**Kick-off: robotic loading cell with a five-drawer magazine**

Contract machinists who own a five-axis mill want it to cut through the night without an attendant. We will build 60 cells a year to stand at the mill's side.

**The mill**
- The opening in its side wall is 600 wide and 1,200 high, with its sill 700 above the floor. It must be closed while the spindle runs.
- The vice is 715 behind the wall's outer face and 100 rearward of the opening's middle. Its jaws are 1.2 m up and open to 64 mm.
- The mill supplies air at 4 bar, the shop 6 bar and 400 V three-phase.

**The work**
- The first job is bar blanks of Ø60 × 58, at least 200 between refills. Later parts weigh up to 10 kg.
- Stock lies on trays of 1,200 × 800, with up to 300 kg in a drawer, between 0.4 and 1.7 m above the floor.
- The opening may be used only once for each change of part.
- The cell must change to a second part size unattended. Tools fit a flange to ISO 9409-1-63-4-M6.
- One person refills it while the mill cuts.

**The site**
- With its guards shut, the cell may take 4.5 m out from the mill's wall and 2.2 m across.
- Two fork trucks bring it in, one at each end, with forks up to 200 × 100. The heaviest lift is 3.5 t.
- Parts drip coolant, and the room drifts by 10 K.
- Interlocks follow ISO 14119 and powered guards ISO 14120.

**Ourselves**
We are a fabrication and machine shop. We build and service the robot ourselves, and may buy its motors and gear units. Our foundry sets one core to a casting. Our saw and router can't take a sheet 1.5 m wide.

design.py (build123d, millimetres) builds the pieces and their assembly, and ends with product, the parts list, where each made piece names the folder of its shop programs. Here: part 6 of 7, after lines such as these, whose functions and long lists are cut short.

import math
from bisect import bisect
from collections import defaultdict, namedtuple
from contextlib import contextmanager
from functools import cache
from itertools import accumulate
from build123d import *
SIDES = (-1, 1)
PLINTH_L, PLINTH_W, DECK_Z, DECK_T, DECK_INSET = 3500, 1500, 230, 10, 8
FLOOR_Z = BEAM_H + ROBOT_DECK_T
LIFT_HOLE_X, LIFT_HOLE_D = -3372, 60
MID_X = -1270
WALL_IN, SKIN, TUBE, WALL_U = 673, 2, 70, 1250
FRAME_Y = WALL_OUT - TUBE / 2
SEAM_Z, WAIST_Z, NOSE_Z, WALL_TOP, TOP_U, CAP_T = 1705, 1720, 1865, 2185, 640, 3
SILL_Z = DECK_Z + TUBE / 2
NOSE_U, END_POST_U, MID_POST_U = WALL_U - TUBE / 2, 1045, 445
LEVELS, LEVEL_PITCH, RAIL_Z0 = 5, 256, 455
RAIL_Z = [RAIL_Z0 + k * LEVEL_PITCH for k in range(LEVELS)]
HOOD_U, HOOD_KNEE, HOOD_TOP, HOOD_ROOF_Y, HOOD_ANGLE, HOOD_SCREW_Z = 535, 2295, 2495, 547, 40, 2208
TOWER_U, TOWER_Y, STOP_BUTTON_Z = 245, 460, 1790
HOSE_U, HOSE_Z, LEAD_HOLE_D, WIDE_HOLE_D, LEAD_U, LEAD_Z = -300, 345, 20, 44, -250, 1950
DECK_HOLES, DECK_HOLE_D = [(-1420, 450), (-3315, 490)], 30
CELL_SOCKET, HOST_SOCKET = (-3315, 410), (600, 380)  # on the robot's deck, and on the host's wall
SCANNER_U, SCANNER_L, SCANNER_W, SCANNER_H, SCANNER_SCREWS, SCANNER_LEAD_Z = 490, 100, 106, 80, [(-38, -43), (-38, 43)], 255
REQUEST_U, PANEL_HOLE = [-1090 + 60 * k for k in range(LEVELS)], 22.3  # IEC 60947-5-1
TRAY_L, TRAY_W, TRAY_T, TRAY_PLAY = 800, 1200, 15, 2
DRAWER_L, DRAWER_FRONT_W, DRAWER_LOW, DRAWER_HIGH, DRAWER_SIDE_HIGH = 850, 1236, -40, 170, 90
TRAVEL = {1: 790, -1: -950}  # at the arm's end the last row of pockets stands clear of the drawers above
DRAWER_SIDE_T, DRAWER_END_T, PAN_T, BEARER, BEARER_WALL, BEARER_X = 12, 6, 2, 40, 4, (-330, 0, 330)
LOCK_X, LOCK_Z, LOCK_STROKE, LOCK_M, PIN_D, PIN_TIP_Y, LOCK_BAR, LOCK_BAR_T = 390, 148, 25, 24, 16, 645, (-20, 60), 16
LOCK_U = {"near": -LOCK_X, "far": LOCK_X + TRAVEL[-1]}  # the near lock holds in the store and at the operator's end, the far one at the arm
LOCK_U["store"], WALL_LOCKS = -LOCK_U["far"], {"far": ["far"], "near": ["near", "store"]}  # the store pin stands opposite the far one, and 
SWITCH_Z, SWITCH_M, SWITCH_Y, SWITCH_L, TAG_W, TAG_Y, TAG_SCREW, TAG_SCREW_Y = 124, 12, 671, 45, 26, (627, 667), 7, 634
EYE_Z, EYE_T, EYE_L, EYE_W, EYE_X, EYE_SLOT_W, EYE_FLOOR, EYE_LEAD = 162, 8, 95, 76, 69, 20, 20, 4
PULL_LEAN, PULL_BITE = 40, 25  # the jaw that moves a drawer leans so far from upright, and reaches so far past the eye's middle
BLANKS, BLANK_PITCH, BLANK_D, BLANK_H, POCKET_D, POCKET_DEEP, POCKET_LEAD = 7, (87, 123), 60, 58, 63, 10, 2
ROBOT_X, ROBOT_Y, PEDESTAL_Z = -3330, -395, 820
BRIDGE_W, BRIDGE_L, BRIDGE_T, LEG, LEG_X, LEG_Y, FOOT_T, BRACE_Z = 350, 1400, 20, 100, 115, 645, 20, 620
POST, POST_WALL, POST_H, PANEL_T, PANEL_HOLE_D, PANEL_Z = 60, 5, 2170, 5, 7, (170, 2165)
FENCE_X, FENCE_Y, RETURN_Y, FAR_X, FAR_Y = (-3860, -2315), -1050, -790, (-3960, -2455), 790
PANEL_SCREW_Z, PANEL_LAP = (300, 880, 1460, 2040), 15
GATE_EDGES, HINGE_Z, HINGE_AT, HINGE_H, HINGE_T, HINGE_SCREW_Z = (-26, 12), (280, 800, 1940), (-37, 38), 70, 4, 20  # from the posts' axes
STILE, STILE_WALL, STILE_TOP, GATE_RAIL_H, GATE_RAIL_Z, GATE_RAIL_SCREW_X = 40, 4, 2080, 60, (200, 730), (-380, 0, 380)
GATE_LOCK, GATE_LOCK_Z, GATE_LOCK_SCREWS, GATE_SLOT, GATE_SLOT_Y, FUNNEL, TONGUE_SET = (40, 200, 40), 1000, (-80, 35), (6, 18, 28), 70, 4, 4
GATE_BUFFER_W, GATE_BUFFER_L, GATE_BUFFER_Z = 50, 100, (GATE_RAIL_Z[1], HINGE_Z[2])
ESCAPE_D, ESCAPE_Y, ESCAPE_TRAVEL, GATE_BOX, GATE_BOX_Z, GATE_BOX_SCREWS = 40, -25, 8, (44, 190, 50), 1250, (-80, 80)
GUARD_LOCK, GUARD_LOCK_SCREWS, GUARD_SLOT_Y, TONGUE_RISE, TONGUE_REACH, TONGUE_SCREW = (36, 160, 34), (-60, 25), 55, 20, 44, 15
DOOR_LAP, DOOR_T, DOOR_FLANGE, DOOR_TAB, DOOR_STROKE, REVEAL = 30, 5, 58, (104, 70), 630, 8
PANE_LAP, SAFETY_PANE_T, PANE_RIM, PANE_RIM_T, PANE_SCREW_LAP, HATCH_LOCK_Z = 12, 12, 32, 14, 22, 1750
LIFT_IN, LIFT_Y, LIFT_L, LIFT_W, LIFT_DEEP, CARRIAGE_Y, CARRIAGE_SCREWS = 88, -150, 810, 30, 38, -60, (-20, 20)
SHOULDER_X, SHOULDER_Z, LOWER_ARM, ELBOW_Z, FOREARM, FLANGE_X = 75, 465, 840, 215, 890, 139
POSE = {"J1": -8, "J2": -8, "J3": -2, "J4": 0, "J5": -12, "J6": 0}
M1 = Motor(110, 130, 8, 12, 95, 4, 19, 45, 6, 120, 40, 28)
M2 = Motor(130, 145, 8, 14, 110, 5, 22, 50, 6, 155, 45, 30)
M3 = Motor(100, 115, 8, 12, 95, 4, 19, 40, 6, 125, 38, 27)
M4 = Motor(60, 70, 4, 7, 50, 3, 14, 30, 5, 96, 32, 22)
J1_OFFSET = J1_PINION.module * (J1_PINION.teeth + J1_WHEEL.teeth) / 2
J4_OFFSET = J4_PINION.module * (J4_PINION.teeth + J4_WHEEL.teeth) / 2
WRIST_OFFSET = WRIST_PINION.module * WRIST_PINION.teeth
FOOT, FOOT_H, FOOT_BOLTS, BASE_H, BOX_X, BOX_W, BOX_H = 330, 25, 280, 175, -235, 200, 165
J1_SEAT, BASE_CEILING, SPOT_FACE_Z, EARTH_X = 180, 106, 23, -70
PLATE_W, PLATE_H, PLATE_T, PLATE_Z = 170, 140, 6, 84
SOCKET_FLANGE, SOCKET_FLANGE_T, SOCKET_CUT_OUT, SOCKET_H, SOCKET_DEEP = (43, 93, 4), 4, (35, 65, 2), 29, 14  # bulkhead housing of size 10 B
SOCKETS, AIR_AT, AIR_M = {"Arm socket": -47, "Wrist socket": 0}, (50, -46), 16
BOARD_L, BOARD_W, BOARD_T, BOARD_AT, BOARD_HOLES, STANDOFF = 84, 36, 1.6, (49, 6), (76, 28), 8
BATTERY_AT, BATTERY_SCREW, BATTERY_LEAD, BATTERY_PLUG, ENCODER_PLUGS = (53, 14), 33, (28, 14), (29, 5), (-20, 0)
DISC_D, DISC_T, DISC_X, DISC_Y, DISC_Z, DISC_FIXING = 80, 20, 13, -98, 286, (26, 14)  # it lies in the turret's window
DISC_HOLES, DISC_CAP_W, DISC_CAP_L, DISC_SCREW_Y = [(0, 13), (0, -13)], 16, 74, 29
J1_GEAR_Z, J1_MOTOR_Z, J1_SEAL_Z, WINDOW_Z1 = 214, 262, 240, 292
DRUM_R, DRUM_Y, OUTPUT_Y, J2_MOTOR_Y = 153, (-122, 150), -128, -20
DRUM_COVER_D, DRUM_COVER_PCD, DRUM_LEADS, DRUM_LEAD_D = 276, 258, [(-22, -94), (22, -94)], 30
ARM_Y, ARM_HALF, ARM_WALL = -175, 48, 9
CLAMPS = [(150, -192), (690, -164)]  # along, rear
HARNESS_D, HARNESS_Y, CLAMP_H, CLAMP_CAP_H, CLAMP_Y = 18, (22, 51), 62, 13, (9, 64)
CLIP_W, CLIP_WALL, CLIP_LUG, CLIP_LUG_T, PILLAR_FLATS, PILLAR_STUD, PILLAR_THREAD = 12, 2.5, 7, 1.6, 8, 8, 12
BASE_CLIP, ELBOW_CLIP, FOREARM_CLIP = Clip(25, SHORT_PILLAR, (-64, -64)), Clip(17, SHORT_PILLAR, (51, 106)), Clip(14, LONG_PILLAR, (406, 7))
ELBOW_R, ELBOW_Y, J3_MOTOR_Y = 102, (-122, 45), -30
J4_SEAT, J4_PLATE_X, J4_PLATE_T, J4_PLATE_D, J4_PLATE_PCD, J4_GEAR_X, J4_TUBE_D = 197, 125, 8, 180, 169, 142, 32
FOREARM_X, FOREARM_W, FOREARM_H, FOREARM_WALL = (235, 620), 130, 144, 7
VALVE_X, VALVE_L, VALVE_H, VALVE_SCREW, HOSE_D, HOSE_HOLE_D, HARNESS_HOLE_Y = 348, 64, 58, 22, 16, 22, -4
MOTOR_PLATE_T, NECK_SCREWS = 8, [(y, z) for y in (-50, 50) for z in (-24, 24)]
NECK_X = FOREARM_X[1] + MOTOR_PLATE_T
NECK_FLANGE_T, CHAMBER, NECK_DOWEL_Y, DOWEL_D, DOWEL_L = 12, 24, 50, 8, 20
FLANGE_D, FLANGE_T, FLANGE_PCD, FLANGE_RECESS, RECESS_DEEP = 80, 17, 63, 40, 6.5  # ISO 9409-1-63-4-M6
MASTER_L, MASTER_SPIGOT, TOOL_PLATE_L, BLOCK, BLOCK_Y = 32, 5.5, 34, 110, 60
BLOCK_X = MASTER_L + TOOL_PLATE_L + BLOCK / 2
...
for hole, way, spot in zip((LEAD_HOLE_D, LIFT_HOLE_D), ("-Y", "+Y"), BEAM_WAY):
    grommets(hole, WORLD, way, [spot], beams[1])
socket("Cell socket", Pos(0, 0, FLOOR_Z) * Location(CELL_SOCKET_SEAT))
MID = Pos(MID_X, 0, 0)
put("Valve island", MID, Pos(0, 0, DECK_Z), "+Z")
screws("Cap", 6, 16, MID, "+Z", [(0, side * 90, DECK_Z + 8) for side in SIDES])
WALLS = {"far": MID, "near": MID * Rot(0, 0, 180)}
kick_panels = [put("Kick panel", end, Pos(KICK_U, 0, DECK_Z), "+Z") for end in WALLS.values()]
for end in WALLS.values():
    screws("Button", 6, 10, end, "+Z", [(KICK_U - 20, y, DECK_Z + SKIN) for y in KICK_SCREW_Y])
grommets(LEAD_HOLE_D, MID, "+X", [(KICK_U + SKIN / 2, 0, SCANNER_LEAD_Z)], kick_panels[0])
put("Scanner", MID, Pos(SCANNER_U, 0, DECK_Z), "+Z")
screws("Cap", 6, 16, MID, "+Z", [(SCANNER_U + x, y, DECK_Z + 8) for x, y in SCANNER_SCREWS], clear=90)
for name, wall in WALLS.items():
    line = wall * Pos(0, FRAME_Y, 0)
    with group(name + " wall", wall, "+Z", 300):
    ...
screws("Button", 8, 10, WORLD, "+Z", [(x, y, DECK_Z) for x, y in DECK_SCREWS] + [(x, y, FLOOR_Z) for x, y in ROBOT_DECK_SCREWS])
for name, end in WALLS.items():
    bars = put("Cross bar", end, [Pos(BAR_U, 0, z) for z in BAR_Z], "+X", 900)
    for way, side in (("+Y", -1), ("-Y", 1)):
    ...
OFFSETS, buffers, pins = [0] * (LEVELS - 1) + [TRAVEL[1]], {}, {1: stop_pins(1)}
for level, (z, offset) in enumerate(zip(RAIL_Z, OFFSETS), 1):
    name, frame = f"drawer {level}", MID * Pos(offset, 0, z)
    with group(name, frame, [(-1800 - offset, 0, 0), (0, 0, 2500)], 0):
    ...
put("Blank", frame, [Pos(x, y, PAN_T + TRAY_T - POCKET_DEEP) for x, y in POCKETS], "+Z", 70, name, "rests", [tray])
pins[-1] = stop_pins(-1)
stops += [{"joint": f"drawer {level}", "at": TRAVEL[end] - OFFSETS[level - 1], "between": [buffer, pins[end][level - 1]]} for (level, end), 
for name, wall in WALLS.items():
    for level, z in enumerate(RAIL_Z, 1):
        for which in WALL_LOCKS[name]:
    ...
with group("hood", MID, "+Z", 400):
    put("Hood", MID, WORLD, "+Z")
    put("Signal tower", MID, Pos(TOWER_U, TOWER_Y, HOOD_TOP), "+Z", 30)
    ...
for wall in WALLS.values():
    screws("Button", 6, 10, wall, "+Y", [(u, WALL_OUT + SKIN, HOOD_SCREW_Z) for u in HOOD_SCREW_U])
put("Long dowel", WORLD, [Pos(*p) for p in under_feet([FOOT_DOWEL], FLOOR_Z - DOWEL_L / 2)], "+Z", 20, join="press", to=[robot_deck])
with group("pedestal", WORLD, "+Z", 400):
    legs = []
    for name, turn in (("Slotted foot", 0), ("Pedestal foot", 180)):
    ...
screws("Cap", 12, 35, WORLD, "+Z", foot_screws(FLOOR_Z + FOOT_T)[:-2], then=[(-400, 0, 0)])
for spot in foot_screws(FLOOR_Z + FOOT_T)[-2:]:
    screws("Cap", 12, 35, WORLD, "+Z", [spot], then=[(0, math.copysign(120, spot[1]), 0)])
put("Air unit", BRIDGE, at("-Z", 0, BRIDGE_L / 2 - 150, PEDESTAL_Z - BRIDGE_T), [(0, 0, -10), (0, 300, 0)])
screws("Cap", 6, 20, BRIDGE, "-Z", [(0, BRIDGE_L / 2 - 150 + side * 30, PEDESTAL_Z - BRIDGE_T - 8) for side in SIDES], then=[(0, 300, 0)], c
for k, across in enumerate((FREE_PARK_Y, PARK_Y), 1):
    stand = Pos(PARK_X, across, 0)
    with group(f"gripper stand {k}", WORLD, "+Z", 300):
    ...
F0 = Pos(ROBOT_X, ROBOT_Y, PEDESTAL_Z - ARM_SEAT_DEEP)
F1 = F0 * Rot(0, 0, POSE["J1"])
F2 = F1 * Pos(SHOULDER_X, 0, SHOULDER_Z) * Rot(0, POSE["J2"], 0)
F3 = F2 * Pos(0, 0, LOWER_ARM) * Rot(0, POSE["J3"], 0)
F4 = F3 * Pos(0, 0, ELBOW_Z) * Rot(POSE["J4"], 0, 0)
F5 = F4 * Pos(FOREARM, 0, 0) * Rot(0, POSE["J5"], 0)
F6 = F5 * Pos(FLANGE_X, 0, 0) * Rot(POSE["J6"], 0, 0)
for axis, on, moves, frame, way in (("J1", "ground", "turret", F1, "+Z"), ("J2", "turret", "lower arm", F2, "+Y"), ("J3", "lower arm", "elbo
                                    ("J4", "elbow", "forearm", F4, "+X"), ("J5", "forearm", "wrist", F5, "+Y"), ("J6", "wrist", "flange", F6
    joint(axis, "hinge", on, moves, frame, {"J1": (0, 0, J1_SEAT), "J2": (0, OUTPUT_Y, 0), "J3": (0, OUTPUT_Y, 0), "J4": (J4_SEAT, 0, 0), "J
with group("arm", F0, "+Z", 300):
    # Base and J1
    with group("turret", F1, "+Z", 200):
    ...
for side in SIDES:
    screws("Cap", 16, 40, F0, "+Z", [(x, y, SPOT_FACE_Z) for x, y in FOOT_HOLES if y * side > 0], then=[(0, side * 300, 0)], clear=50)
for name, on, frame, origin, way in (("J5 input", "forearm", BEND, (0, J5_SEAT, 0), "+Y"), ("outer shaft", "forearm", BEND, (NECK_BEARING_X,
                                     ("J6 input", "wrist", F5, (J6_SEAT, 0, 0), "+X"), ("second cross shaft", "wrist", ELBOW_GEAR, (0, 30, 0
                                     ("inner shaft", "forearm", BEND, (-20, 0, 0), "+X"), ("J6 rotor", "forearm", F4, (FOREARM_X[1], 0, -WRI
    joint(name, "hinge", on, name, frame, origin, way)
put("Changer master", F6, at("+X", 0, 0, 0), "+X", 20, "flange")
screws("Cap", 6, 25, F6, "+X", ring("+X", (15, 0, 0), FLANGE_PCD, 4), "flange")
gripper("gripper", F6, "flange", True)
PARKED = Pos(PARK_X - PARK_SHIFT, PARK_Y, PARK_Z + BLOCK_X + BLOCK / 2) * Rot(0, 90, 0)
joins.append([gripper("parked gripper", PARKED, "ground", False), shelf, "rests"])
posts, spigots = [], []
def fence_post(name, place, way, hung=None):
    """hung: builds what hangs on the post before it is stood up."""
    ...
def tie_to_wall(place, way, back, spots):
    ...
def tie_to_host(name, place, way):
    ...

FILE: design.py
def gate_leaf():
    """A welded frame carries the pane. It weighs 51 kg and sags 1.5, which the tongue's slots take up."""
    with group("gate", GATE, "+Y", 100):
        stiles = put("Gate stile", GATE, [Pos(x, STILE_Y, 0) for x in STILE_X], "+Y", body="gate")
        put("Gate rail", GATE, [Pos(sum(STILE_X) / 2, STILE_Y, z) for z in GATE_RAIL_Z], "+Y", 100, "gate", "weld", stiles)
        for x, stile in zip(STILE_X, stiles):
            put("Stile cap", GATE, Pos(x, STILE_Y, STILE_TOP), "+Z", 20, "gate", "press", [stile])
        pane = put("Far panel", GATE, at("-Y", 0, GATE_PANE_Y + PANEL_T, 0), "-Y", body="gate")
        pane_screws(GATE, "-Y", [(x, GATE_PANE_Y, z) for x, z in GATE_SCREWS], body="gate")
    for z in HINGE_Z:
        hinge = [copy("Hinge wing", GATE * Pos(0, 0, z), "gate"), copy("Hinge leaf", GATE * Pos(0, 0, z))]
        step(hinge, GATE, "-X", 30)
    for y, body in ((0, "ground"), (STILE_Y, "gate")):
        screws("Cap", 5, 10, GATE, "-X", [(LEAF_TOP, y, z) for z in HINGE_SCREWS], body)
    return pane, hinge


# The far panel is the service gate. The entry button stops the arm and then frees the lock; whoever goes in takes the key along, and the red button inside opens the lock even without power.
# The arm starts again only with the gate locked, the key in and the reset button pressed, outside
GATE, LOCK_POST, LEFT_POST, RIGHT_POST = [Pos(x, y, 0) for xs, y in ((FAR_X, FAR_Y), (FENCE_X, RETURN_Y)) for x in xs]
fence_post("Lock post", LOCK_POST, "+Y")
tie_to_wall(LOCK_POST, "-Y", "+Y", LOCK_TIES)
gate_buffers = put("Gate buffer", LOCK_POST, [Pos(-POST / 2, POST / 2, z) for z in GATE_BUFFER_Z], "+Y", 60, join="glue", to=posts[-1:])
pane, hinge = fence_post("Gate post", GATE, "-Y", gate_leaf)
put("Far filler", GATE, at("-Y", 0, -POST / 2, 0), "-Y", 30)
tie_to_host("far", GATE, "-Y")
INWARD = Location(Plane((0, 0, 0), x_dir=(0, -1, 0), z_dir=(-1, 0, 0)))
lock, tongue = LOCK_POST * Pos(-POST / 2, 0, GATE_LOCK_Z) * INWARD, GATE * Pos(TONGUE_AT) * INWARD
step([copy("Gate lock", lock), copy("Escape button", lock * Pos(0, ESCAPE_Y, GATE_LOCK[2]), "escape release")], lock, "+Z", 60)
screws("Cap", 5, 14, lock, "+Z", [(0, y, 8) for y in GATE_LOCK_SCREWS], clear=50)
put("Gate tongue", tongue, WORLD, "-X", 100, "gate")
screws("Cap", 5, 12, tongue, "+Z", [(0, side * (TONGUE_SCREW + TONGUE_SET), 6) for side in SIDES], "gate")
box = LOCK_POST * at("+X", POST / 2, 0, GATE_BOX_Z)
put("Gate box", box, WORLD, "+Z", 40)
screws("Cap", 5, 14, box, "+Z", [(0, y, 8) for y in GATE_BOX_SCREWS], clear=60)
joint("escape release", "slide", "ground", "escape release", lock, (0, ESCAPE_Y, GATE_LOCK[2]), "-Z", (0, ESCAPE_TRAVEL))
joint("gate", "hinge", "ground", "gate", GATE, (*HINGE_AT, HINGE_Z[1]), "+Z", (0, 90), holds_by="hand")
stops += [{"joint": "gate", "at": 0, "between": [pane, gate_buffers[0]]}, {"joint": "gate", "at": 90, "between": hinge}]
fence_post("Left return post", LEFT_POST, "+X")
put("Near filler", LEFT_POST, at("-Y", 0, POST / 2 + PANEL_T, 0), "+Z", 2300)
put("Spacer sleeve", WORLD, [at("-Y", *p) for p in FILLER_HOLES], "+X", 60)
pane_screws(WORLD, "-Y", [(x, RETURN_Y + POST / 2, z) for x, _, z in FILLER_HOLES], 25)
tie_to_host("near", LEFT_POST, "+Y")
fence_post("Right return post", RIGHT_POST, "-X")
tie_to_wall(RIGHT_POST, "+Y", "-Y", RETURN_TIES)
for x, turn in zip(FENCE_X, (180, -90)):
    fence_post("Fence post", Pos(x, FENCE_Y, 0) * Rot(0, 0, turn), "-Y")
for name, way, centre, span, rises in (("Front panel", "-Y", (sum(FENCE_X) / 2, FENCE_Y), FENCE_X[1] - FENCE_X[0], (0, 30)), ("Left return panel", "-X", (FENCE_X[0], (FENCE_Y + RETURN_Y) / 2), RETURN_Y - FENCE_Y, (30, 30)),
                                       ("Right return panel", "+X", (FENCE_X[1], (FENCE_Y + RETURN_Y) / 2), RETURN_Y - FENCE_Y, (0, 0))):
    face = Location(Plane(Vector(*centre, 0) + WAYS[way] * POST / 2, x_dir=WAYS["+Z"].cross(WAYS[way]), z_dir=WAYS[way]))
    put(name, face, WORLD, "+Z", 30)
    pane_screws(face, "+Z", [(side * span / 2, z + rise, PANEL_T) for z in PANEL_SCREW_Z for side, rise in zip(SIDES, rises)])

# Electrics and air. The controller, with the main switch, the fuses and the contactors, has a cabinet of its own; its three leads end at the two sockets on the arm's base and at the cell socket on the deck.
#
#   Rail       Source                                       Volts     Amps
#   Drives     six servo drives in the controller           400 AC    J1 4.5, J2 6.5, J3 3.1, J4 to J6 1.6 each; three times that at the peak
#   Brakes     brake outputs of the drives                  24 DC     J1 to J3 0.9, J4 to J6 0.3 each
#   Encoders   the drives; battery box and board when off   5 DC      0.15 each; 0.0002 from the 6 V battery, fused at 0.1
#   Control    the controller's supply, fused at 4 A        24 DC     2.7 for valves, switches, scanner, edges, gate, stop circuit and tower
#   Earth      the controller's earth bar                             a core to each motor's frame, and a lead to a screw of its own in the base
#   Air        shop air through the air unit                6 bar     the hatch has the host's air, at 4 bar, held to 3.5 by its regulator
#
#   Load                                     Driver or input                      Cable
#   J1, J2, J3 motor, brake and encoder      drives 1 to 3                        arm socket, a lead (1.5 mm2) and plug to each motor; J3's goes on in the arm harness
#   J4, J5, J6 motor, brake and encoder      drives 4 to 6                        wrist socket, a lead (0.5 mm2) and plug to each motor, in the wrist harness
#   Valve block                              four outputs                         wrist socket, valve lead in the wrist harness, which also holds the 6 mm air tube
#   Gripper heads and the changer's lock     the valve block's 5/2 valves         gripper conduit, changer, two tubes to each head in the gripper block
#   Jaw and changer switches                 five inputs                          a lead from each head to the changer, gripper conduit, valve lead
#   Blow-off nozzle                          the valve block's 3/2 valve          gripper conduit, changer, tube in the gripper block
#   Valve island                             the controller's safety board        cell socket, bus lead (24 V, safe fieldbus and the two stop channels)
#   Ten locks, ten position switches         valves and safe inputs of the island a tube and lead to each lock, and on from there to its position switch
#   Five store pins                          the far locks' valves; five inputs   a tube and lead to each
#   Five request buttons and their lamps     inputs and outputs of the island     button lead, looped from one to the next
#   Signal tower, air unit's dump valve      outputs of the island                tower lead; air unit lead
#   Two stop buttons, two channels each      safe inputs of the island            stop leads; they cut all drives, the cell's air and the hatch's, and the brakes close
#   Scanner                                  safe inputs of the island            scanner lead; it stops the arm if that has hold of a drawer, or one is out at its end
#   Six safety edges, in series              a safe input of the island           edge lead, looped from one to the next; they stop the arm
#   Gate lock and its escape release         safe inputs and output of the island gate lead; the release opens both channels
#   Gate box: entry, reset, key switch       safe inputs of the island            gate lead, and on from the lock
#   Host: shared stop, front door locked,    safe inputs of the island,           host lead, to the second cell socket on the host's wall
#   hatch locked shut, spindle at rest       two channels each
#   Host: gate locked, arm outside the host  safe outputs of the island, likewise host lead
#   Host: open hatch, vice, cycle start      outputs and inputs of the island     host lead
#   Hatch cylinder, switches and guard lock  the host's door valve and guard loop hatch conduit
#
#   Interlock, in the controller's safety board and the host's guard loop (ISO 14119); all of a line's conditions must hold
#   The arm's drives are on                  gate locked, key in, reset pressed since; and the hatch locked shut, or else the host's front door locked
#   The hatch is unlocked and opens          spindle at rest, the host's front door locked, and the gate locked
#   The front door, or the gate, is unlocked hatch locked shut; for the gate also the arm at rest with its drives off
#   The spindle runs                         the hatch and the front door locked shut, and the arm outside the host
#
cables = []
HARNESS, LEAD_BLACK, AIR = "#34201a plastic", "black rubber", "#1c50a8 plastic"


def cable(d, finish, *spots):
    """A spot is a body, a frame, a point and the way that the cable runs there."""
    cables.append({"d": d, "finish": finish, "through": [[body, point(frame, p), heading(frame, way)] for body, frame, p, way in spots]})


def on(body, frame, *spots):
    return [(body, frame, p, way) for p, way in spots]


def up_the_lower_arm(y):
    """A loop of 800 hangs before the turret; J2 takes up 700 of it at its forward limit."""
    low, high = [[((x - CLAMP_H, ARM_Y - y, z + side * 15), "+Z") for side in SIDES] for z, x in CLAMPS]
    loop = on("turret", F1, ((62 - y / 2, -170 - y, 246), (0.8, -0.6, -0.7)), ((122, -183 - y, 213), (1, -0.1, 0)), ((178, -193 - y, 269), "+Z"), ((116, -200 - y, 324), "-X"), ((-100, -183 - y, 345), (-1, 0.1, 0.5)))
    return loop + on("lower arm", F2, *low, ((-262, ARM_Y - y, 420), "+Z"), *high)


def in_bundle(offset, middle):
    """The spots of a lead that lies (left, up) from the middle of its bundle, which starts level and doesn't twist."""
    spots = []
    for body, frame, p, way in middle:
        ahead = Vector(heading(frame, way)).normalized()
        if spots:
            before = spots[-1][3]
            left -= (before + ahead) * left.dot(ahead) / (1 + before.dot(ahead))
        else:
            left = WAYS["+Z"].cross(ahead).normalized()
        spots.append((body, WORLD, Vector(point(frame, p)) + left * offset[0] + ahead.cross(left) * offset[1], ahead))
    return spots


def through_clip(body, eye, sign=1):
    return on(body, eye, *[((sign * side * CLIP_W / 2, 0, 0), (sign, 0, 0)) for side in SIDES])


SOCKET_IN, JACKET_END = BOX_X - PLATE_T + SOCKET_DEEP, 8
(ARM_SOCKET, WRIST_SOCKET), AIR_INLET = [(-x, PLATE_Z - 18) for x in SOCKETS.values()], (-AIR_AT[0], PLATE_Z + AIR_AT[1])
J1_BACK, J2_BACK, J3_BACK, WRIST_BACK = J1_MOTOR_Z + motor_back(M1), J2_MOTOR_Y + motor_back(M2), J3_MOTOR_Y + motor_back(M3), FOREARM_X[1] - motor_back(M4)
arm_start, wrist_start = [on("turret", DISC, ((x, y, -JACKET_END), "+Z"), ((x, y, DISC_T), "+Z")) for x, y in DISC_HOLES]
wrist_end = through_clip("elbow", ELBOW_EYE, -1)[:1] + on("elbow", ELBOW_EYE, ((-CLIP_W / 2 - JACKET_END, 0, 0), "-X"))

# The harnesses have their jackets only where they don't twist: from the turret's cable disc to the J3 motor, and to the elbow clip
cable(HARNESS_D, HARNESS, *arm_start, *up_the_lower_arm(HARNESS_Y[0]),
      *on("lower arm", F2, ((-130, -197, 870), (0.75, 0, 1)), ((0, -195, 952), "+X"), ((114, -185, 850), "-Z")),
      *on("elbow", F3, ((30, -60, -132), (-0.5, 1, 0)), ((0, J3_BACK, -156), "+Y"), ((0, J3_BACK + 78, -78), "+Z"), ((0, J3_BACK, 0), "-Y")))
cable(HARNESS_D, HARNESS, *wrist_start, *up_the_lower_arm(HARNESS_Y[1]),
      *on("lower arm", F2, ((-120, -240, 825), (1, -0.2, 0.4)), ((30, -248, 850), (1, 0.05, 0.2))),
      *on("elbow", F3, ((190, -150, 50), (1, 1, 0.35)), ((235, 20, 95), (-0.1, 1, 0.25)), ((150, 140, 160), (-1, 0.4, 0.6))), *wrist_end)

# Through J1 and J4 the leads lie singly, untied and greased, and twist over all their length between two holds. They are robot cable for 360 degrees a metre either way, and the tube is polyurethane.
# They are clamped untwisted with the joint at the middle of its range. The spots between the holds only show where they lie
Lead = namedtuple("Lead", "d finish source in_j1 in_jacket in_j4", defaults=(None, None))
LEADS = {"J1": Lead(10, LEAD_BLACK, ARM_SOCKET, (-6.4, 5.4)),
         "J2": Lead(10, LEAD_BLACK, ARM_SOCKET, (3.4, 7.6)),
         "J3": Lead(10, LEAD_BLACK, ARM_SOCKET, (8.3, -1.1), (0, 0)),
         "J4": Lead(7, LEAD_BLACK, WRIST_SOCKET, (4.6, -8.7), (5.2, 0.1)),
         "J5": Lead(7, LEAD_BLACK, WRIST_SOCKET, (-2, -2.3), (0.4, 5.2), (1.9, 3.7)),
         "J6": Lead(7, LEAD_BLACK, WRIST_SOCKET, (-2.7, -9.4), (0.6, -5.2), (2.5, -3.3)),
         "valves": Lead(5, LEAD_BLACK, WRIST_SOCKET, (-10.8, -0.7), (-5.3, 3.2), (-4.1, 3.1)),
         "air": Lead(6, AIR, AIR_INLET, (-8.3, -6.1), (-5.2, -2.3), (-4, -2.4))}

# J1: from the base clip in a loop round the axis, and up the tube to the cable disc, or to the drum cover's grommets
J1_LOOP = through_clip("ground", BASE_EYE) + on("ground", F0, ((-6, -119, 43), (1, -0.15, -0.2)), ((85, -93, 24), (0.7, 0.7, -0.15)), ((121, -4, 16), (0.06, 1, 0)), ((101, 91, 16), (-0.6, 0.8, 0)),
                                                ((31, 121, 16), (-1, -0.12, 0)), ((-26, 74, 25), (-0.3, -0.9, 0.35)), ((-19, 13, 71), (0.33, -0.52, 0.8))) + on("turret", F1, ((-1, -4, 145), (0.08, 0, 1)), ((0, 0, 230), "+Z"))
(J1_LEAD_X, LEAD_LEVEL), (J2_LEAD_X, _) = [(SHOULDER_X + x, SHOULDER_Z + z) for x, z in DRUM_LEADS]
TO_THE_DRUM = {"J1": on("turret", F1, ((34, 32, 322), (0.4, 0.6, 1)), ((J1_LEAD_X, 110, LEAD_LEVEL), "+Y"), ((J1_LEAD_X, DRUM_Y[1] + 8, LEAD_LEVEL), "+Y"), ((-10, 215, 395), (-1, 0, 0.5)), ((-J1_OFFSET, 50, J1_BACK + 48), "-Y"), ((-J1_OFFSET, 0, J1_BACK), "-Z")),
               "J2": on("turret", F1, ((52, 20, 322), (0.7, 0.5, 1)), ((J2_LEAD_X, 110, LEAD_LEVEL), "+Y"), ((J2_LEAD_X, J2_BACK, LEAD_LEVEL), "+Y"), ((SHOULDER_X + 11, J2_BACK + 48, 418), (-0.23, 0, 1)), (shoulder(J2_BACK), "-Y"))}
for name, lead in LEADS.items():
    source = on("ground", F0, ((SOCKET_IN, *lead.source), "+X"))
    start = source + on("ground", F0, ((-140, -52, 41), (1, -0.2, 0.05))) if name == "air" else in_bundle(lead.in_j1, source)
    end = TO_THE_DRUM.get(name) or in_bundle(lead.in_jacket, (arm_start if name == "J3" else wrist_start)[:1])
    cable(lead.d, lead.finish, *start, *in_bundle(lead.in_j1, J1_LOOP), *end)
cable(3.6, "#8fb81e plastic", *on("ground", F0, ((SOCKET_IN, ARM_SOCKET[0], PLATE_Z + 6), "+X"), ((-125, 6, 82), (1, -0.2, 0.4)), ((EARTH_X - 17.8, 0, BASE_CEILING - 2.2), "+X")))

# J4: from the elbow clip in a bow behind the elbow, along the axis, and past the gripper conduit to the forearm clip
BOW_X, BOW_R = -50, 79
J4_BOW = on("elbow", F3, ((BOW_X, 2 * BOW_R - 1, ELBOW_Z - 15), "-X"), ((BOW_X - BOW_R, BOW_R - 1, ELBOW_Z - 7), (0, -1, 0.1)), ((BOW_X, -1, ELBOW_Z), "+X"), ((J4_PLATE_X, 0, ELBOW_Z), "+X"))
J4_BOW += on("forearm", F4, ((FOREARM_X[0] + 10, 0, 0), "+X"), ((VALVE_X - 8, -18, 0), "+X")) + through_clip("forearm", FOREARM_EYE)
PAST_THE_CLIP, CLIP_Y, TURN_R = FOREARM_CLIP.at[0] + CLIP_W / 2, FOREARM_CLIP.at[1] - clip_eye(FOREARM_CLIP)[0], 26

TO_THE_VALVES = on("forearm", F4, ((PAST_THE_CLIP + TURN_R, CLIP_Y, TURN_R), "+Z"), ((PAST_THE_CLIP, CLIP_Y, 2 * TURN_R), "-X"), ((VALVE_X + VALVE_L / 2, CLIP_Y, 2 * TURN_R), "-X"))
cable(LEADS["J4"].d, LEAD_BLACK, *in_bundle(LEADS["J4"].in_jacket, wrist_end[1:]),
      *on("elbow", F3, ((-32, 132, 205), (-1, -0.4, 0.1)), ((-74, 88, ELBOW_Z), "-Y"), ((J4_PLATE_X - motor_back(M4), J4_OFFSET, ELBOW_Z), "+X")))
for name, side in (("J5", 1), ("J6", -1), ("valves", 0), ("air", 0)):
    lead = LEADS[name]
    to_the_motor = on("forearm", F4, (((PAST_THE_CLIP + WRIST_BACK) / 2, -4, side * 18), (1, 0.5, side * 1.9)), ((WRIST_BACK, 0, side * WRIST_OFFSET), "+X"))
    way = in_bundle(lead.in_j4, J4_BOW) + to_the_motor if side else in_bundle(lead.in_j4, J4_BOW + TO_THE_VALVES)
    cable(lead.d, lead.finish, *in_bundle(lead.in_jacket, wrist_end[1:]), *way)
cable(HOSE_D, LEAD_BLACK, *on("forearm", F4, ((VALVE_X, 0, LID_Z - VALVE_H), "-Z"), ((VALVE_X, 0, -LID_Z - 2), "-Z"), ((VALVE_X + 50, 60, -145), (0.8, 1, 0)), ((720, 130, -90), "+X")),
      *on("wrist", F5, ((-10, 210, -160), (1, 0, -0.1))), *on("flange", F6, ((MASTER_L / 2 - 15, 100, -100), (0.25, -1, 1)), ((MASTER_L / 2, *polar(FLANGE_D / 2, -45)), (0, -1, 1))))
for frame, carrier in ((F6, "flange"), (PARKED, "ground")):
    for side, way in ((-1, "-Y"), (1, "+Y")):
        cable(4, LEAD_BLACK, *on(carrier, frame, ((MASTER_L + 12, side * FLANGE_D / 2, 0), way), ((BLOCK_X - HEAD_D / 2, side * (BLOCK_Y + 12), 0), "+X")))
        for z in (-5, 5):
            cable(4, AIR, *on(carrier, frame * Pos(BLOCK_X, 0, 0), ((-BLOCK / 2, side * 5, z), "+X"), ((-34, side * 5, z), "+X"), ((-8, side * 32, z), way), ((-8, side * BLOCK_Y, z), way)))
    cable(6, AIR, *on(carrier, frame * Pos(BLOCK_X, 0, 0), ((-BLOCK / 2, 0, 0), "+X"), ((-38, 0, 0), "+X"), ((26, *NOZZLE_AT), "+X"), ((BLOCK / 2 - NOZZLE_STUB, *NOZZLE_AT), "+X")))

# Encoder battery
PLUG_Z = -STANDOFF - BOARD_T - 7
INLET = (BOARD_AT[0] + BATTERY_PLUG[1], BOARD_AT[1] + BATTERY_PLUG[0])
cable(2.5, "red plastic", *on("ground", BACK, ((*BATTERY_LEAD, PLATE_T), "-Z"), ((*BATTERY_LEAD, PLUG_Z), "-Z"), ((41, 25, PLUG_Z - 16), (1, 0.8, 0)), ((*INLET, PLUG_Z), "+Z")))
for x, u, depth in zip(ENCODER_PLUGS[::-1], SOCKETS.values(), (40, 24)):
    (a, b), v = (BOARD_AT[0], BOARD_AT[1] + x), 20
    cable(4, LEAD_BLACK, *on("ground", BACK, ((a, b, PLUG_Z), "-Z"), (((a + u) / 2, (b + v) / 2, PLUG_Z - depth), (u - a, v - b, 0)), ((u, v, PLUG_Z), "+Z"), ((u, v, PLATE_T - SOCKET_DEEP), "+Z")))

# Magazine
(ISLAND_X, ISLAND_Y), (RISER_X, RISER_Y) = DECK_HOLES
AIR_UNIT_Y, UNDER_BRIDGE = BRIDGE_L / 2 - 150, PEDESTAL_Z - BRIDGE_T


def under_the_deck(k, *onward):
    """From the valve island through the deck, and along the floor toward the robot's end."""
    shift, (x, y) = 10 * (k - 2), polar(7.5, 72 * k - 144)
    return on("ground", WORLD, ((MID_X - 45, 70 + shift, DECK_Z + 45), "-X"), ((ISLAND_X - shift, 260, DECK_Z + 70), "+Y"), ((ISLAND_X + x, ISLAND_Y + y, DECK_Z), "-Z"), ((ISLAND_X + x, ISLAND_Y + y, 150), "-Z"),
              ((ISLAND_X - 90, ISLAND_Y + shift, 60), "-X"), ((RISER_X + 100, ISLAND_Y + shift, 60), "-X"), *onward)


cable(8, LEAD_BLACK, *under_the_deck(0, ((*CELL_SOCKET, 160), "+Z"), ((*CELL_SOCKET, FLOOR_Z - SOCKET_DEEP), "+Z")))
for k, d, finish, shift in ((1, 8, AIR, -6), (2, 6, LEAD_BLACK, 6)):
    cable(d, finish, *under_the_deck(k, ((RISER_X, RISER_Y + shift, 150), "+Z"), ((RISER_X, RISER_Y + shift, UNDER_BRIDGE - 130), "+Z")))
cable(8, AIR, *on("ground", WORLD, ((ROBOT_X, AIR_UNIT_Y - 75, UNDER_BRIDGE - 90), "-Y"), ((ROBOT_X, ROBOT_Y + 260, UNDER_BRIDGE - 80), "-Y")),
      *on("ground", F0, ((-220, AIR_INLET[0] + 20, -100), "-X"), ((-320, AIR_INLET[0], -10), "+Z"), ((BOX_X - PLATE_T - 20, *AIR_INLET), "+X")))
to_host, to_gate = [[((x + 4 * side, y, z), "+Y") for x, y, z in BEAM_WAY] for side in SIDES]
LOCK_LEAD_X, BOX_LEAD_X, BY_THE_PLINTH = FAR_X[1] - (POST + GATE_LOCK[2]) / 2, FAR_X[1] + (POST + GATE_BOX[2]) / 2, (PLINTH_W / 2 + FAR_Y - POST / 2) / 2
cable(8, LEAD_BLACK, *under_the_deck(3, *to_host, ((LIFT_HOLE_X - 60, FAR_Y + 10, 80), (-1, 0, -0.4)), ((-3750, HOST_SOCKET[0] + 50, 8), (-1, -0.4, 0)), ((HX1 + 130, HOST_SOCKET[0], 200), "+Z"), ((HX1 + SOCKET_H - 8, *HOST_SOCKET), "-X")))
cable(6, LEAD_BLACK, *under_the_deck(4, *to_gate, ((LIFT_HOLE_X + 50, FAR_Y, 100), "+X"), ((LOCK_LEAD_X - 90, FAR_Y + 8, 80), "+X"), ((LOCK_LEAD_X, FAR_Y + 8, 170), "+Z"), ((LOCK_LEAD_X, FAR_Y + 8, GATE_LOCK_Z - GATE_LOCK[1] / 2), "+Z")))
cable(6, LEAD_BLACK, *on("ground", WORLD, ((LOCK_LEAD_X, FAR_Y - 8, GATE_LOCK_Z - GATE_LOCK[1] / 2), "-Z"), ((LOCK_LEAD_X, BY_THE_PLINTH, 800), "-Z"), ((FAR_X[1], BY_THE_PLINTH, 750), "+X"),
                         ((BOX_LEAD_X, BY_THE_PLINTH, 805), "+Z"), ((BOX_LEAD_X, FAR_Y, GATE_BOX_Z - GATE_BOX[1] / 2), "+Z")))
cable(6, LEAD_BLACK, *on("ground", MID, ((45, 0, SCANNER_LEAD_Z), "+X"), ((SCANNER_U - SCANNER_L / 2, 0, SCANNER_LEAD_Z), "+X")))
for name, wall in WALLS.items():
    def into_wall(k, hole=HOSE_U):
        u, z = hole + 7 * (k % 4) - 10.5, HOSE_Z + 7 * (k // 4) - 3.5
        return on("ground", wall, ((10 * k - 35, 110, DECK_Z + (40 if hole == HOSE_U else 55)), "+Y"), ((u, WALL_IN - 60, z), "+Y"), ((u, WALL_IN + 4, z), "+Y"), ((u, FRAME_Y + 14 - 8 * (k // 4), z + 45), "+Z"))

    for k, z in enumerate(RAIL_Z):
        beside, (across, up) = -TOWARD_OPERATOR[name], polar(7, 72 * k)
        through_post = on("ground", wall, *[((beside * (MID_POST_U + side * 45), FRAME_Y + across, HOSE_Z + up), (beside, 0, 0)) for side in SIDES])
        for lock, hole in zip(WALL_LOCKS[name], HOSE_HOLES[name]):
            riser = [((LOCK_U[lock] + beside * (35 + 7 * k), FRAME_Y + 14, level), "+Z") for level in (HOSE_Z + 90, z + 60, z + LOCK_Z - 40)]
            cable(6, AIR, *(into_wall(k) if lock == "near" else into_wall(k, hole)[:3] + through_post), *on("ground", wall, *riser, ((LOCK_U[lock] + beside * 15, FRAME_Y + 14, z + LOCK_Z), (-beside, 0, 0))))
        cable(4, LEAD_BLACK, *on("ground", wall, ((LOCK_U[name] + beside * 15, FRAME_Y + 24, z + LOCK_Z), (beside, 0, 0)), ((LOCK_U[name] + beside * 30, FRAME_Y + 25, z + SWITCH_Z + 11), "-Z"),
                                 ((LOCK_U[name] + beside * 14, FRAME_Y + 25, z + SWITCH_Z - 2), (-beside, 0, 0)), ((LOCK_U[name], SWITCH_Y + SWITCH_L, z + SWITCH_Z), "-Y")))
    if name == "far":
        to_edge = lambda u, z: on("ground", wall, ((u, FRAME_Y, z - 35), "+Z"), ((u, WALL_IN + 4, z - 3), "-Y"), ((u, WALL_IN - 14, z - 3), "-Y"))
        cable(4, LEAD_BLACK, *into_wall(LEVELS + 2)[:3], *on("ground", wall, ((LEAD_U + 20, FRAME_Y - 10, SILL_Z + TUBE / 2 + 15), "+X"), ((EDGE_LEADS[0][0] - 40, FRAME_Y, SILL_Z + TUBE / 2 + 15), "+X")), *to_edge(*EDGE_LEADS[0]))
        for (u, z), onward in zip(EDGE_LEADS, EDGE_LEADS[1:]):
            cable(4, LEAD_BLACK, *on("ground", wall, ((u, WALL_IN - 14, z + 3), "+Y"), ((u, WALL_IN + 4, z + 3), "+Y"), ((u, FRAME_Y, z + 35), "+Z")), *to_edge(*onward))
    for k, side in enumerate(SIDES, LEVELS):
        riser = on("ground", wall, ((LEAD_U - 4 * side, FRAME_Y, 700), "+Z"), ((LEAD_U - 4 * side, FRAME_Y, WAIST_Z + TUBE / 2), "+Z"))
        if side < 0:
            cable(6, LEAD_BLACK, *into_wall(k), *riser, *on("ground", wall, ((LEAD_U + 40, FRAME_Y, STOP_BUTTON_Z), "+X"), ((WALL_U + SKIN - BUTTON_DEEP, FRAME_Y, STOP_BUTTON_Z), "+X")))
        elif name == "near":
            plug_in = lambda u: on("ground", wall, ((u + 30, FRAME_Y + 15, STOP_BUTTON_Z), "-X"), ((u, WALL_IN + 24, STOP_BUTTON_Z), "-Y"))
            cable(6, LEAD_BLACK, *into_wall(k), *riser, *on("ground", wall, ((LEAD_U - 40, FRAME_Y, STOP_BUTTON_Z), "-X"), ((-MID_POST_U - TUBE, FRAME_Y, STOP_BUTTON_Z), "-X")), *plug_in(REQUEST_U[-1]))
            for u, before in zip(REQUEST_U, REQUEST_U[1:]):
                cable(4, LEAD_BLACK, *on("ground", wall, ((before, WALL_IN + 24, STOP_BUTTON_Z), "+Y")), *plug_in(u))
        else:
            cable(6, LEAD_BLACK, *into_wall(k), *riser, *on("ground", wall, ((LEAD_U, FRAME_Y, LEAD_Z - 35), "+Z"), ((LEAD_U, WALL_IN, LEAD_Z), "-Y"), ((-100, 560, 2150), (0.6, -0.2, 1)), ((TOWER_U, TOWER_Y, HOOD_TOP - 14), "+Z")))
conduit = on("ground", WORLD, ((HOST_IN - 90, LIFT_Y - 60, 2100), "+Z"))
cable(8, AIR, *on("ground", WORLD, ((LIFT_X, LIFT_Y, LIFT_Z - BARREL_H / 2), "-Y")), *conduit, *on("ground", WORLD, ((HOST_IN - 80, LIFT_Y + 140, 2300), (0, 1, 0.2)), ((HOST_IN - 60, REGULATOR_AT[0] - REGULATOR[0] / 2, REGULATOR_AT[1]), "+Y")))
cable(8, AIR, *on("ground", WORLD, *[((HOST_IN - 60, y, REGULATOR_AT[1]), "+Y") for y in (REGULATOR_AT[0] + REGULATOR[0] / 2, WORK_BACK)]))
cable(6, LEAD_BLACK, *on("ground", WORLD, ((HATCH_LOCK_X, POCKET_Y + GUARD_LOCK[2] / 2, HATCH_LOCK_Z + GUARD_LOCK[1] / 2), "+Z"), ((HOST_IN - 20, POCKET_Y + 20, 1890), (-1, 0, 0.5))), *conduit)



def arm_at(*angles):
    return {axis: round(angle - POSE[axis], 2) for axis, angle in zip(POSE, angles)}


def arm_to(place, bend):
    """The joints that bring the middle of the gripper block to a place; bend is the sign of J5."""
    angle = lambda y, x: math.degrees(math.atan2(y, x))
    corner = lambda a, b, c: math.degrees(math.acos((a * a + b * b - c * c) / (2 * a * b)))
    w = (place * Pos(-BLOCK_X - FLANGE_X, 0, 0)).position - F0.position - Vector(0, 0, SHOULDER_Z)
    out, upper = math.hypot(w.X, w.Y) - SHOULDER_X, math.hypot(FOREARM, ELBOW_Z)
    span = math.hypot(out, w.Z)
    j1, j2, j3 = angle(w.Y, w.X), angle(out, w.Z) - corner(LOWER_ARM, span, upper), 180 - corner(LOWER_ARM, upper, span) - angle(FOREARM, ELBOW_Z)
    x, y, z = [Vector(heading(Rot(0, -j2 - j3, 0) * Rot(0, 0, -j1) * place, way)) for way in ("+X", "+Y", "+Z")]
    return arm_at(j1, j2, j3, angle(bend * x.Y, -bend * x.Z), bend * math.degrees(math.acos(x.X)), angle(bend * y.X, bend * z.X))


def locks(stroke, which=LOCK_U):
    return {f"{lock} lock {LEVELS}": stroke for lock in which}


def jaws(stroke, head="A"):
    return {f"jaw {head}{k}": stroke for k in (1, 2, 3)}


def pull(u, aside=0, back=0, rise=0):
    """The drawer at u, and in its eye the rear jaw of head B, shut. The tool points down, so that jaw bears only 160 from the wrist's centre:
    a stop at 600 N puts at most 68 N m on J4, 94 on J5, 36 on J6 and 10 on the changer, at any level."""
    y, z = polar(JAW_R[1] - JAW_STROKE / 2 - PULL_BITE, PULL_LEAN - 90)
    middle = (MID_X + u - DRAWER_L / 2 - EYE_X - JAW_T / 2 - 2 - HEAD_H - BLOCK_Y - back, y + aside, RAIL_Z[-1] + EYE_Z - EYE_T / 2 + z + rise)
    return {f"drawer {LEVELS}": u - TRAVEL[1], **arm_to(Pos(middle) * Rot(PULL_LEAN - JAW_ANGLES[0], 0, 0) * Rot(0, 0, -90) * Rot(0, 90, 0), 1)}


def pick(rise):
    """Head A over the middle pocket."""
    return arm_to(Pos(MID_X + TRAVEL[-1], 0, RAIL_Z[-1] + PAN_T + TRAY_T - POCKET_DEEP + BLANK_H + 10 + JAW_T + 2 + HEAD_H + BLOCK_Y + rise) * Rot(90, 0, 0), -1)


OPEN, SHUT, PULLS = JAW_STROKE / 2, (BLANK_D + FINGER_D) / 2 - FINGER_R[0], 10
show = [{"move": move, "seconds": seconds} for move, seconds in (
    (locks(LOCK_STROKE, ["near"]), 0.1),
    ({"hatch": DOOR_STROKE, **jaws(-OPEN, "B"), **pull(0, 80, 250)}, 1),
    (pull(0, 80), 0.2),
    ({**locks(LOCK_STROKE), **pull(0)}, 0.1))]
show += [{"move": pull(TRAVEL[-1] * (k + 1) / PULLS), "seconds": 0.15, "steady": True} for k in range(PULLS)]
show += [{"move": move, "seconds": seconds} for move, seconds in (
    ({**locks(0), **pull(TRAVEL[-1], 80)}, 0.1),
    (pull(TRAVEL[-1], 80, 60), 0.1),
    (pull(TRAVEL[-1], 80, 60, 600), 0.3),
    ({**jaws(OPEN), **pick(330)}, 0.5),
    (pick(60), 0.2),
    (pick(0), 0.1),
    (jaws(SHUT + 0.5), 0.1),
    (pick(60), 0.1),
    (arm_at(0, -8, -75, 90, -40, 90), 0.6),
    (arm_at(-35, 44, -180, 180, 38, 90), 0.7),
    (arm_at(-42, 40, -224, 180, -6, 90), 0.3),
    (arm_at(-31, -18, -192, 180, -30, 90), 0.4),
    (arm_at(-20, -44, -152, 180, -16, 90), 0.4),
    (arm_at(-20, -46, -152.5, 180, -18.5, 90), 0.2),
    (jaws(OPEN), 0.1))]

NOZZLE_END = (BLOCK_X + BLOCK / 2 + NOZZLE_LEGS[0], NOZZLE_AT[0] + NOZZLE_LEGS[1], NOZZLE_AT[1] - NOZZLE_LEGS[2] + 3)
BLOW_OFF = {"of": "air", "bar": 6, "in": point(F6, (BLOCK_X + BLOCK / 2 - NOZZLE_STUB + 3, *NOZZLE_AT)), "out": point(F6, NOZZLE_END), "bore": 4}

# The neck's two dowels pass through three pieces; in each, both holes are reamed in one set-up and held to a close position
NECK_DOWEL_POSITION = 0.02
NECK_DOWEL_HOLES = {"Forearm": [(FOREARM_X[1] - DOWEL_D / 2, side * NECK_DOWEL_Y, 0) for side in SIDES],
                    "Wrist motor plate": [(side * NECK_DOWEL_Y, 0, MOTOR_PLATE_T / 2) for side in SIDES],
                    "Neck": [(NECK_X + NECK_FLANGE_T / 2, side * NECK_DOWEL_Y, 0) for side in SIDES]}

if __name__ == "__main__":
    part = {name: shapes[name]() for name in places}
    assembly = Compound(children=[
        *[place * part["Host enclosure"] for place in places["Host enclosure"]],  # Host enclosure
        *[place * part["Host bed"] for place in places["Host bed"]],  # Host bed
        *[place * part["Host lining"] for place in places["Host lining"]],  # Host lining
        *[place * part["Host ram cover"] for place in places["Host ram cover"]],  # Host ram cover
        *[place * part["Host ram"] for place in places["Host ram"]],  # Host ram
        *[place * part["Host table"] for place in places["Host table"]],  # Host table
        *[place * part["Host door"] for place in places["Host door"]],  # Host door
        *[place * part["Host window"] for place in places["Host window"]],  # Host window
        *[place * part["Host panel"] for place in places["Host panel"]],  # Host panel
        *[place * part["Host conveyor"] for place in places["Host conveyor"]],  # Host conveyor
        *[place * part["Host conveyor cover"] for place in places["Host conveyor cover"]],  # Host conveyor cover
        *[place * part["Host tank cover"] for place in places["Host tank cover"]],  # Host tank cover
        *[place * part["Host skirt"] for place in places["Host skirt"]],  # Host skirt
        *[place * part["Host conveyor motor"] for place in places["Host conveyor motor"]],  # Host conveyor motor
        *[place * part["Host castor"] for place in places["Host castor"]],  # Host castor
        *[place * part["Cell socket"] for place in places["Cell socket"]],  # Cell socket
        *[place * part["Cap screw M4x10"] for place in places["Cap screw M4x10"]],  # Cap screw M4x10
        *[place * part["Guard lock"] for place in places["Guard lock"]],  # Guard lock
        *[place * part["Cap screw M5x14"] for place in places["Cap screw M5x14"]],  # Cap screw M5x14
        *[place * part["Hatch rail"] for place in places["Hatch rail"]],  # Hatch rail
        *[place * part["Hatch runner"] for place in places["Hatch runner"]],  # Hatch runner
        *[place * part["Cap screw M4x16"] for place in places["Cap screw M4x16"]],  # Cap screw M4x16
        *[place * part["Hatch door"] for place in places["Hatch door"]],  # Hatch door
        *[place * part["Hatch pane"] for place in places["Hatch pane"]],  # Hatch pane
        *[place * part["Hatch pane frame"] for place in places["Hatch pane frame"]],  # Hatch pane frame
        *[place * part["Button screw M5x20"] for place in places["Button screw M5x20"]],  # Button screw M5x20
        *[place * part["Guard tongue"] for place in places["Guard tongue"]],  # Guard tongue
        *[place * part["Cap screw M5x10"] for place in places["Cap screw M5x10"]],  # Cap screw M5x10
        *[place * part["Hatch cylinder"] for place in places["Hatch cylinder"]],  # Hatch cylinder
        *[place * part["Hatch carriage"] for place in places["Hatch carriage"]],  # Hatch carriage
        *[place * part["Cap screw M6x20"] for place in places["Cap screw M6x20"]],  # Cap screw M6x20
        *[place * part["Cap screw M5x12"] for place in places["Cap screw M5x12"]],  # Cap screw M5x12
        *[place * part["Hatch regulator"] for place in places["Hatch regulator"]],  # Hatch regulator
        *[place * part["Spacer sleeve"] for place in places["Spacer sleeve"]],  # Spacer sleeve
        *[place * part["Hatch guide"] for place in places["Hatch guide"]],  # Hatch guide
        *[place * part["Cap screw M6x45"] for place in places["Cap screw M6x45"]],  # Cap screw M6x45
        *[place * part["Side beam"] for place in places["Side beam"]],  # Side beam
        *[place * part["End plate"] for place in places["End plate"]],  # End plate
        *[place * part["Fork channel"] for place in places["Fork channel"]],  # Fork channel
        *[place * part["Cross beam"] for place in places["Cross beam"]],  # Cross beam
        *[place * part["Jack plate"] for place in places["Jack plate"]],  # Jack plate
        *[place * part["Jack screw"] for place in places["Jack screw"]],  # Jack screw
        *[place * part["Deck"] for place in places["Deck"]],  # Deck
        *[place * part["Robot deck"] for place in places["Robot deck"]],  # Robot deck
        *[place * part["Grommet 30"] for place in places["Grommet 30"]],  # Grommet 30
        *[place * part["Slot guard"] for place in places["Slot guard"]],  # Slot guard
        *[place * part["Hole plug"] for place in places["Hole plug"]],  # Hole plug
        *[place * part["Grommet 20"] for place in places["Grommet 20"]],  # Grommet 20
        *[place * part["Grommet 60"] for place in places["Grommet 60"]],  # Grommet 60
        *[place * part["Valve island"] for place in places["Valve island"]],  # Valve island
        *[place * part["Cap screw M6x16"] for place in places["Cap screw M6x16"]],  # Cap screw M6x16
        *[place * part["Kick panel"] for place in places["Kick panel"]],  # Kick panel
        *[place * part["Button screw M6x10"] for place in places["Button screw M6x10"]],  # Button screw M6x10
        *[place * part["Scanner"] for place in places["Scanner"]],  # Scanner
        *[place * part["Sill"] for place in places["Sill"]],  # Sill
        *[place * part["Middle post"] for place in places["Middle post"]],  # Middle post
        *[place * part["End post"] for place in places["End post"]],  # End post
        *[place * part["Lock bar"] for place in places["Lock bar"]],  # Lock bar
        *[place * part["Waist tube"] for place in places["Waist tube"]],  # Waist tube
        *[place * part["Nose post"] for place in places["Nose post"]],  # Nose post
        *[place * part["Left nose post"] for place in places["Left nose post"]],  # Left nose post
        *[place * part["Upper post"] for place in places["Upper post"]],  # Upper post
        *[place * part["Head tube"] for place in places["Head tube"]],  # Head tube
        *[place * part["Far inner skin"] for place in places["Far inner skin"]],  # Far inner skin
        *[place * part["Grommet 44"] for place in places["Grommet 44"]],  # Grommet 44
        *[place * part["Rail"] for place in places["Rail"]],  # Rail
        *[place * part["Inner gable"] for place in places["Inner gable"]],  # Inner gable
        *[place * part["Wall bracket"] for place in places["Wall bracket"]],  # Wall bracket
        *[place * part["Cap screw M8x16"] for place in places["Cap screw M8x16"]],  # Cap screw M8x16
        *[place * part["Cap screw M8x14"] for place in places["Cap screw M8x14"]],  # Cap screw M8x14
        *[place * part["Near inner skin"] for place in places["Near inner skin"]],  # Near inner skin
        *[place * part["Near inner gable"] for place in places["Near inner gable"]],  # Near inner gable
        *[place * part["Request button"] for place in places["Request button"]],  # Request button
        *[place * part["Panel nut"] for place in places["Panel nut"]],  # Panel nut
        *[place * part["Button screw M8x10"] for place in places["Button screw M8x10"]],  # Button screw M8x10
        *[place * part["Cross bar"] for place in places["Cross bar"]],  # Cross bar
        *[place * part["Button screw M6x12"] for place in places["Button screw M6x12"]],  # Button screw M6x12
        *[place * part["Edge strip"] for place in places["Edge strip"]],  # Edge strip
        *[place * part["Safety edge"] for place in places["Safety edge"]],  # Safety edge
        *[place * part["Partition"] for place in places["Partition"]],  # Partition
        *[place * part["Window pane"] for place in places["Window pane"]],  # Window pane
        *[place * part["Window frame"] for place in places["Window frame"]],  # Window frame
        *[place * part["Button screw M5x12"] for place in places["Button screw M5x12"]],  # Button screw M5x12
        *[place * part["Stop pin"] for place in places["Stop pin"]],  # Stop pin
        *[place * part["Cap screw M8x50"] for place in places["Cap screw M8x50"]],  # Cap screw M8x50
        *[place * part["Bearer"] for place in places["Bearer"]],  # Bearer
        *[place * part["Drawer side"] for place in places["Drawer side"]],  # Drawer side
        *[place * part["Drawer end"] for place in places["Drawer end"]],  # Drawer end
        *[place * part["Drip pan"] for place in places["Drip pan"]],  # Drip pan
        *[place * part["Drain boss"] for place in places["Drain boss"]],  # Drain boss
        *[place * part["Locator"] for place in places["Locator"]],  # Locator
        *[place * part["Pull eye"] for place in places["Pull eye"]],  # Pull eye
        *[place * part["Store stop"] for place in places["Store stop"]],  # Store stop
        *[place * part["Lock block"] for place in places["Lock block"]],  # Lock block
        *[place * part["Buffer lug"] for place in places["Buffer lug"]],  # Buffer lug
        *[place * part["End buffer"] for place in places["End buffer"]],  # End buffer
        *[place * part["Position tag"] for place in places["Position tag"]],  # Position tag
        *[place * part["Cap screw M4x25"] for place in places["Cap screw M4x25"]],  # Cap screw M4x25
        *[place * part["Lock nut M8"] for place in places["Lock nut M8"]],  # Lock nut M8
        *[place * part["Track roller"] for place in places["Track roller"]],  # Track roller
        *[place * part["Keeper roller"] for place in places["Keeper roller"]],  # Keeper roller
        *[place * part["Plain roller"] for place in places["Plain roller"]],  # Plain roller
        *[place * part["Tray"] for place in places["Tray"]],  # Tray
        *[place * part["Handle"] for place in places["Handle"]],  # Handle
        *[place * part["Cap screw M6x14"] for place in places["Cap screw M6x14"]],  # Cap screw M6x14
        *[place * part["Label holder"] for place in places["Label holder"]],  # Label holder
        *[place * part["Drawer knob"] for place in places["Drawer knob"]],  # Drawer knob
        *[place * part["Drain cock"] for place in places["Drain cock"]],  # Drain cock
        *[place * part["Blank"] for place in places["Blank"]],  # Blank
        *[place * part["Lock cylinder"] for place in places["Lock cylinder"]],  # Lock cylinder
        *[place * part["Lock pin"] for place in places["Lock pin"]],  # Lock pin
        *[place * part["Position switch"] for place in places["Position switch"]],  # Position switch
        *[place * part["Tail panel"] for place in places["Tail panel"]],  # Tail panel
        *[place * part["Side panel"] for place in places["Side panel"]],  # Side panel
        *[place * part["Gable panel"] for place in places["Gable panel"]],  # Gable panel
        *[place * part["Stop button body"] for place in places["Stop button body"]],  # Stop button body
        *[place * part["Stop button head"] for place in places["Stop button head"]],  # Stop button head
        *[place * part["Stop button nut"] for place in places["Stop button nut"]],  # Stop button nut
        *[place * part["Stop button contacts"] for place in places["Stop button contacts"]],  # Stop button contacts
        *[place * part["Wall cap"] for place in places["Wall cap"]],  # Wall cap
        *[place * part["Hood rail"] for place in places["Hood rail"]],  # Hood rail
        *[place * part["Button screw M6x16"] for place in places["Button screw M6x16"]],  # Button screw M6x16
        *[place * part["Hood"] for place in places["Hood"]],  # Hood
        *[place * part["Signal tower"] for place in places["Signal tower"]],  # Signal tower
        *[place * part["Fascia"] for place in places["Fascia"]],  # Fascia
        *[place * part["Nut M6"] for place in places["Nut M6"]],  # Nut M6
        *[place * part["Long dowel"] for place in places["Long dowel"]],  # Long dowel
        *[place * part["Slotted foot"] for place in places["Slotted foot"]],  # Slotted foot
        *[place * part["Leg"] for place in places["Leg"]],  # Leg
        *[place * part["Leg brace"] for place in places["Leg brace"]],  # Leg brace
        *[place * part["Pedestal foot"] for place in places["Pedestal foot"]],  # Pedestal foot
        *[place * part["Bridge beam"] for place in places["Bridge beam"]],  # Bridge beam
        *[place * part["Bridge plate"] for place in places["Bridge plate"]],  # Bridge plate
        *[place * part["Cap screw M12x35"] for place in places["Cap screw M12x35"]],  # Cap screw M12x35
        *[place * part["Air unit"] for place in places["Air unit"]],  # Air unit
        *[place * part["Park plate"] for place in places["Park plate"]],  # Park plate
        *[place * part["Park post"] for place in places["Park post"]],  # Park post
        *[place * part["Park shelf"] for place in places["Park shelf"]],  # Park shelf
        *[place * part["Cap screw M8x20"] for place in places["Cap screw M8x20"]],  # Cap screw M8x20
        *[place * part["Turret"] for place in places["Turret"]],  # Turret
        *[place * part["J1 lip seal"] for place in places["J1 lip seal"]],  # J1 lip seal
        *[place * part["J1 reducer case"] for place in places["J1 reducer case"]],  # J1 reducer case
        *[place * part["J1 reducer output"] for place in places["J1 reducer output"]],  # J1 reducer output
        *[place * part["J1 reducer input"] for place in places["J1 reducer input"]],  # J1 reducer input
        *[place * part["J1 wheel"] for place in places["J1 wheel"]],  # J1 wheel
        *[place * part["Cap screw M10x35"] for place in places["Cap screw M10x35"]],  # Cap screw M10x35
        *[place * part["J1 motor stator"] for place in places["J1 motor stator"]],  # J1 motor stator
        *[place * part["J1 motor rotor"] for place in places["J1 motor rotor"]],  # J1 motor rotor
        *[place * part["J1 motor brake"] for place in places["J1 motor brake"]],  # J1 motor brake
        *[place * part["J1 motor encoder"] for place in places["J1 motor encoder"]],  # J1 motor encoder
        *[place * part["J1 motor seal"] for place in places["J1 motor seal"]],  # J1 motor seal
        *[place * part["J1 pinion"] for place in places["J1 pinion"]],  # J1 pinion
        *[place * part["Set screw M4x5"] for place in places["Set screw M4x5"]],  # Set screw M4x5
        *[place * part["Cap screw M8x25"] for place in places["Cap screw M8x25"]],  # Cap screw M8x25
        *[place * part["Arm base"] for place in places["Arm base"]],  # Arm base
        *[place * part["Cable tube"] for place in places["Cable tube"]],  # Cable tube
        *[place * part["Tube bush"] for place in places["Tube bush"]],  # Tube bush
        *[place * part["Short pillar"] for place in places["Short pillar"]],  # Short pillar
        *[place * part["Base clip"] for place in places["Base clip"]],  # Base clip
        *[place * part["Earth terminal"] for place in places["Earth terminal"]],  # Earth terminal
        *[place * part["Cap screw M5x8"] for place in places["Cap screw M5x8"]],  # Cap screw M5x8
        *[place * part["Connector plate"] for place in places["Connector plate"]],  # Connector plate
        *[place * part["Arm socket"] for place in places["Arm socket"]],  # Arm socket
        *[place * part["Wrist socket"] for place in places["Wrist socket"]],  # Wrist socket
        *[place * part["Air inlet"] for place in places["Air inlet"]],  # Air inlet
        *[place * part["Battery box"] for place in places["Battery box"]],  # Battery box
        *[place * part["Cap screw M4x12"] for place in places["Cap screw M4x12"]],  # Cap screw M4x12
        *[place * part["Standoff"] for place in places["Standoff"]],  # Standoff
        *[place * part["Battery board"] for place in places["Battery board"]],  # Battery board
        *[place * part["Cap screw M3x6"] for place in places["Cap screw M3x6"]],  # Cap screw M3x6
        *[place * part["Cap screw M5x16"] for place in places["Cap screw M5x16"]],  # Cap screw M5x16
        *[place * part["Cable disc"] for place in places["Cable disc"]],  # Cable disc
        *[place * part["Cable disc cap"] for place in places["Cable disc cap"]],  # Cable disc cap
        *[place * part["Cap screw M5x30"] for place in places["Cap screw M5x30"]],  # Cap screw M5x30
        *[place * part["J2 reducer case"] for place in places["J2 reducer case"]],  # J2 reducer case
        *[place * part["J2 reducer output"] for place in places["J2 reducer output"]],  # J2 reducer output
        *[place * part["J2 reducer input"] for place in places["J2 reducer input"]],  # J2 reducer input
        *[place * part["J2 lip seal"] for place in places["J2 lip seal"]],  # J2 lip seal
        *[place * part["J2 motor stator"] for place in places["J2 motor stator"]],  # J2 motor stator
        *[place * part["J2 motor rotor"] for place in places["J2 motor rotor"]],  # J2 motor rotor
        *[place * part["J2 motor brake"] for place in places["J2 motor brake"]],  # J2 motor brake
        *[place * part["J2 motor encoder"] for place in places["J2 motor encoder"]],  # J2 motor encoder
        *[place * part["Drum cover"] for place in places["Drum cover"]],  # Drum cover
        *[place * part["Split grommet"] for place in places["Split grommet"]],  # Split grommet
        *[place * part["Button screw M5x10"] for place in places["Button screw M5x10"]],  # Button screw M5x10
        *[place * part["Lower arm"] for place in places["Lower arm"]],  # Lower arm
        *[place * part["Elbow"] for place in places["Elbow"]],  # Elbow
        *[place * part["J3 reducer case"] for place in places["J3 reducer case"]],  # J3 reducer case
        *[place * part["J3 reducer output"] for place in places["J3 reducer output"]],  # J3 reducer output

        *[place * part["J3 reducer input"] for place in places["J3 reducer input"]],  # J3 reducer input
        *[place * part["Cap screw M8x30"] for place in places["Cap screw M8x30"]],  # Cap screw M8x30
        *[place * part["J3 lip seal"] for place in places["J3 lip seal"]],  # J3 lip seal
        *[place * part["J3 motor stator"] for place in places["J3 motor stator"]],  # J3 motor stator
        *[place * part["J3 motor rotor"] for place in places["J3 motor rotor"]],  # J3 motor rotor
        *[place * part["J3 motor brake"] for place in places["J3 motor brake"]],  # J3 motor brake
        *[place * part["J3 motor encoder"] for place in places["J3 motor encoder"]],  # J3 motor encoder
        *[place * part["Cap screw M8x22"] for place in places["Cap screw M8x22"]],  # Cap screw M8x22
        *[place * part["J4 reducer case"] for place in places["J4 reducer case"]],  # J4 reducer case
        *[place * part["J4 reducer output"] for place in places["J4 reducer output"]],  # J4 reducer output
        *[place * part["J4 reducer input"] for place in places["J4 reducer input"]],  # J4 reducer input
        *[place * part["J4 wheel"] for place in places["J4 wheel"]],  # J4 wheel
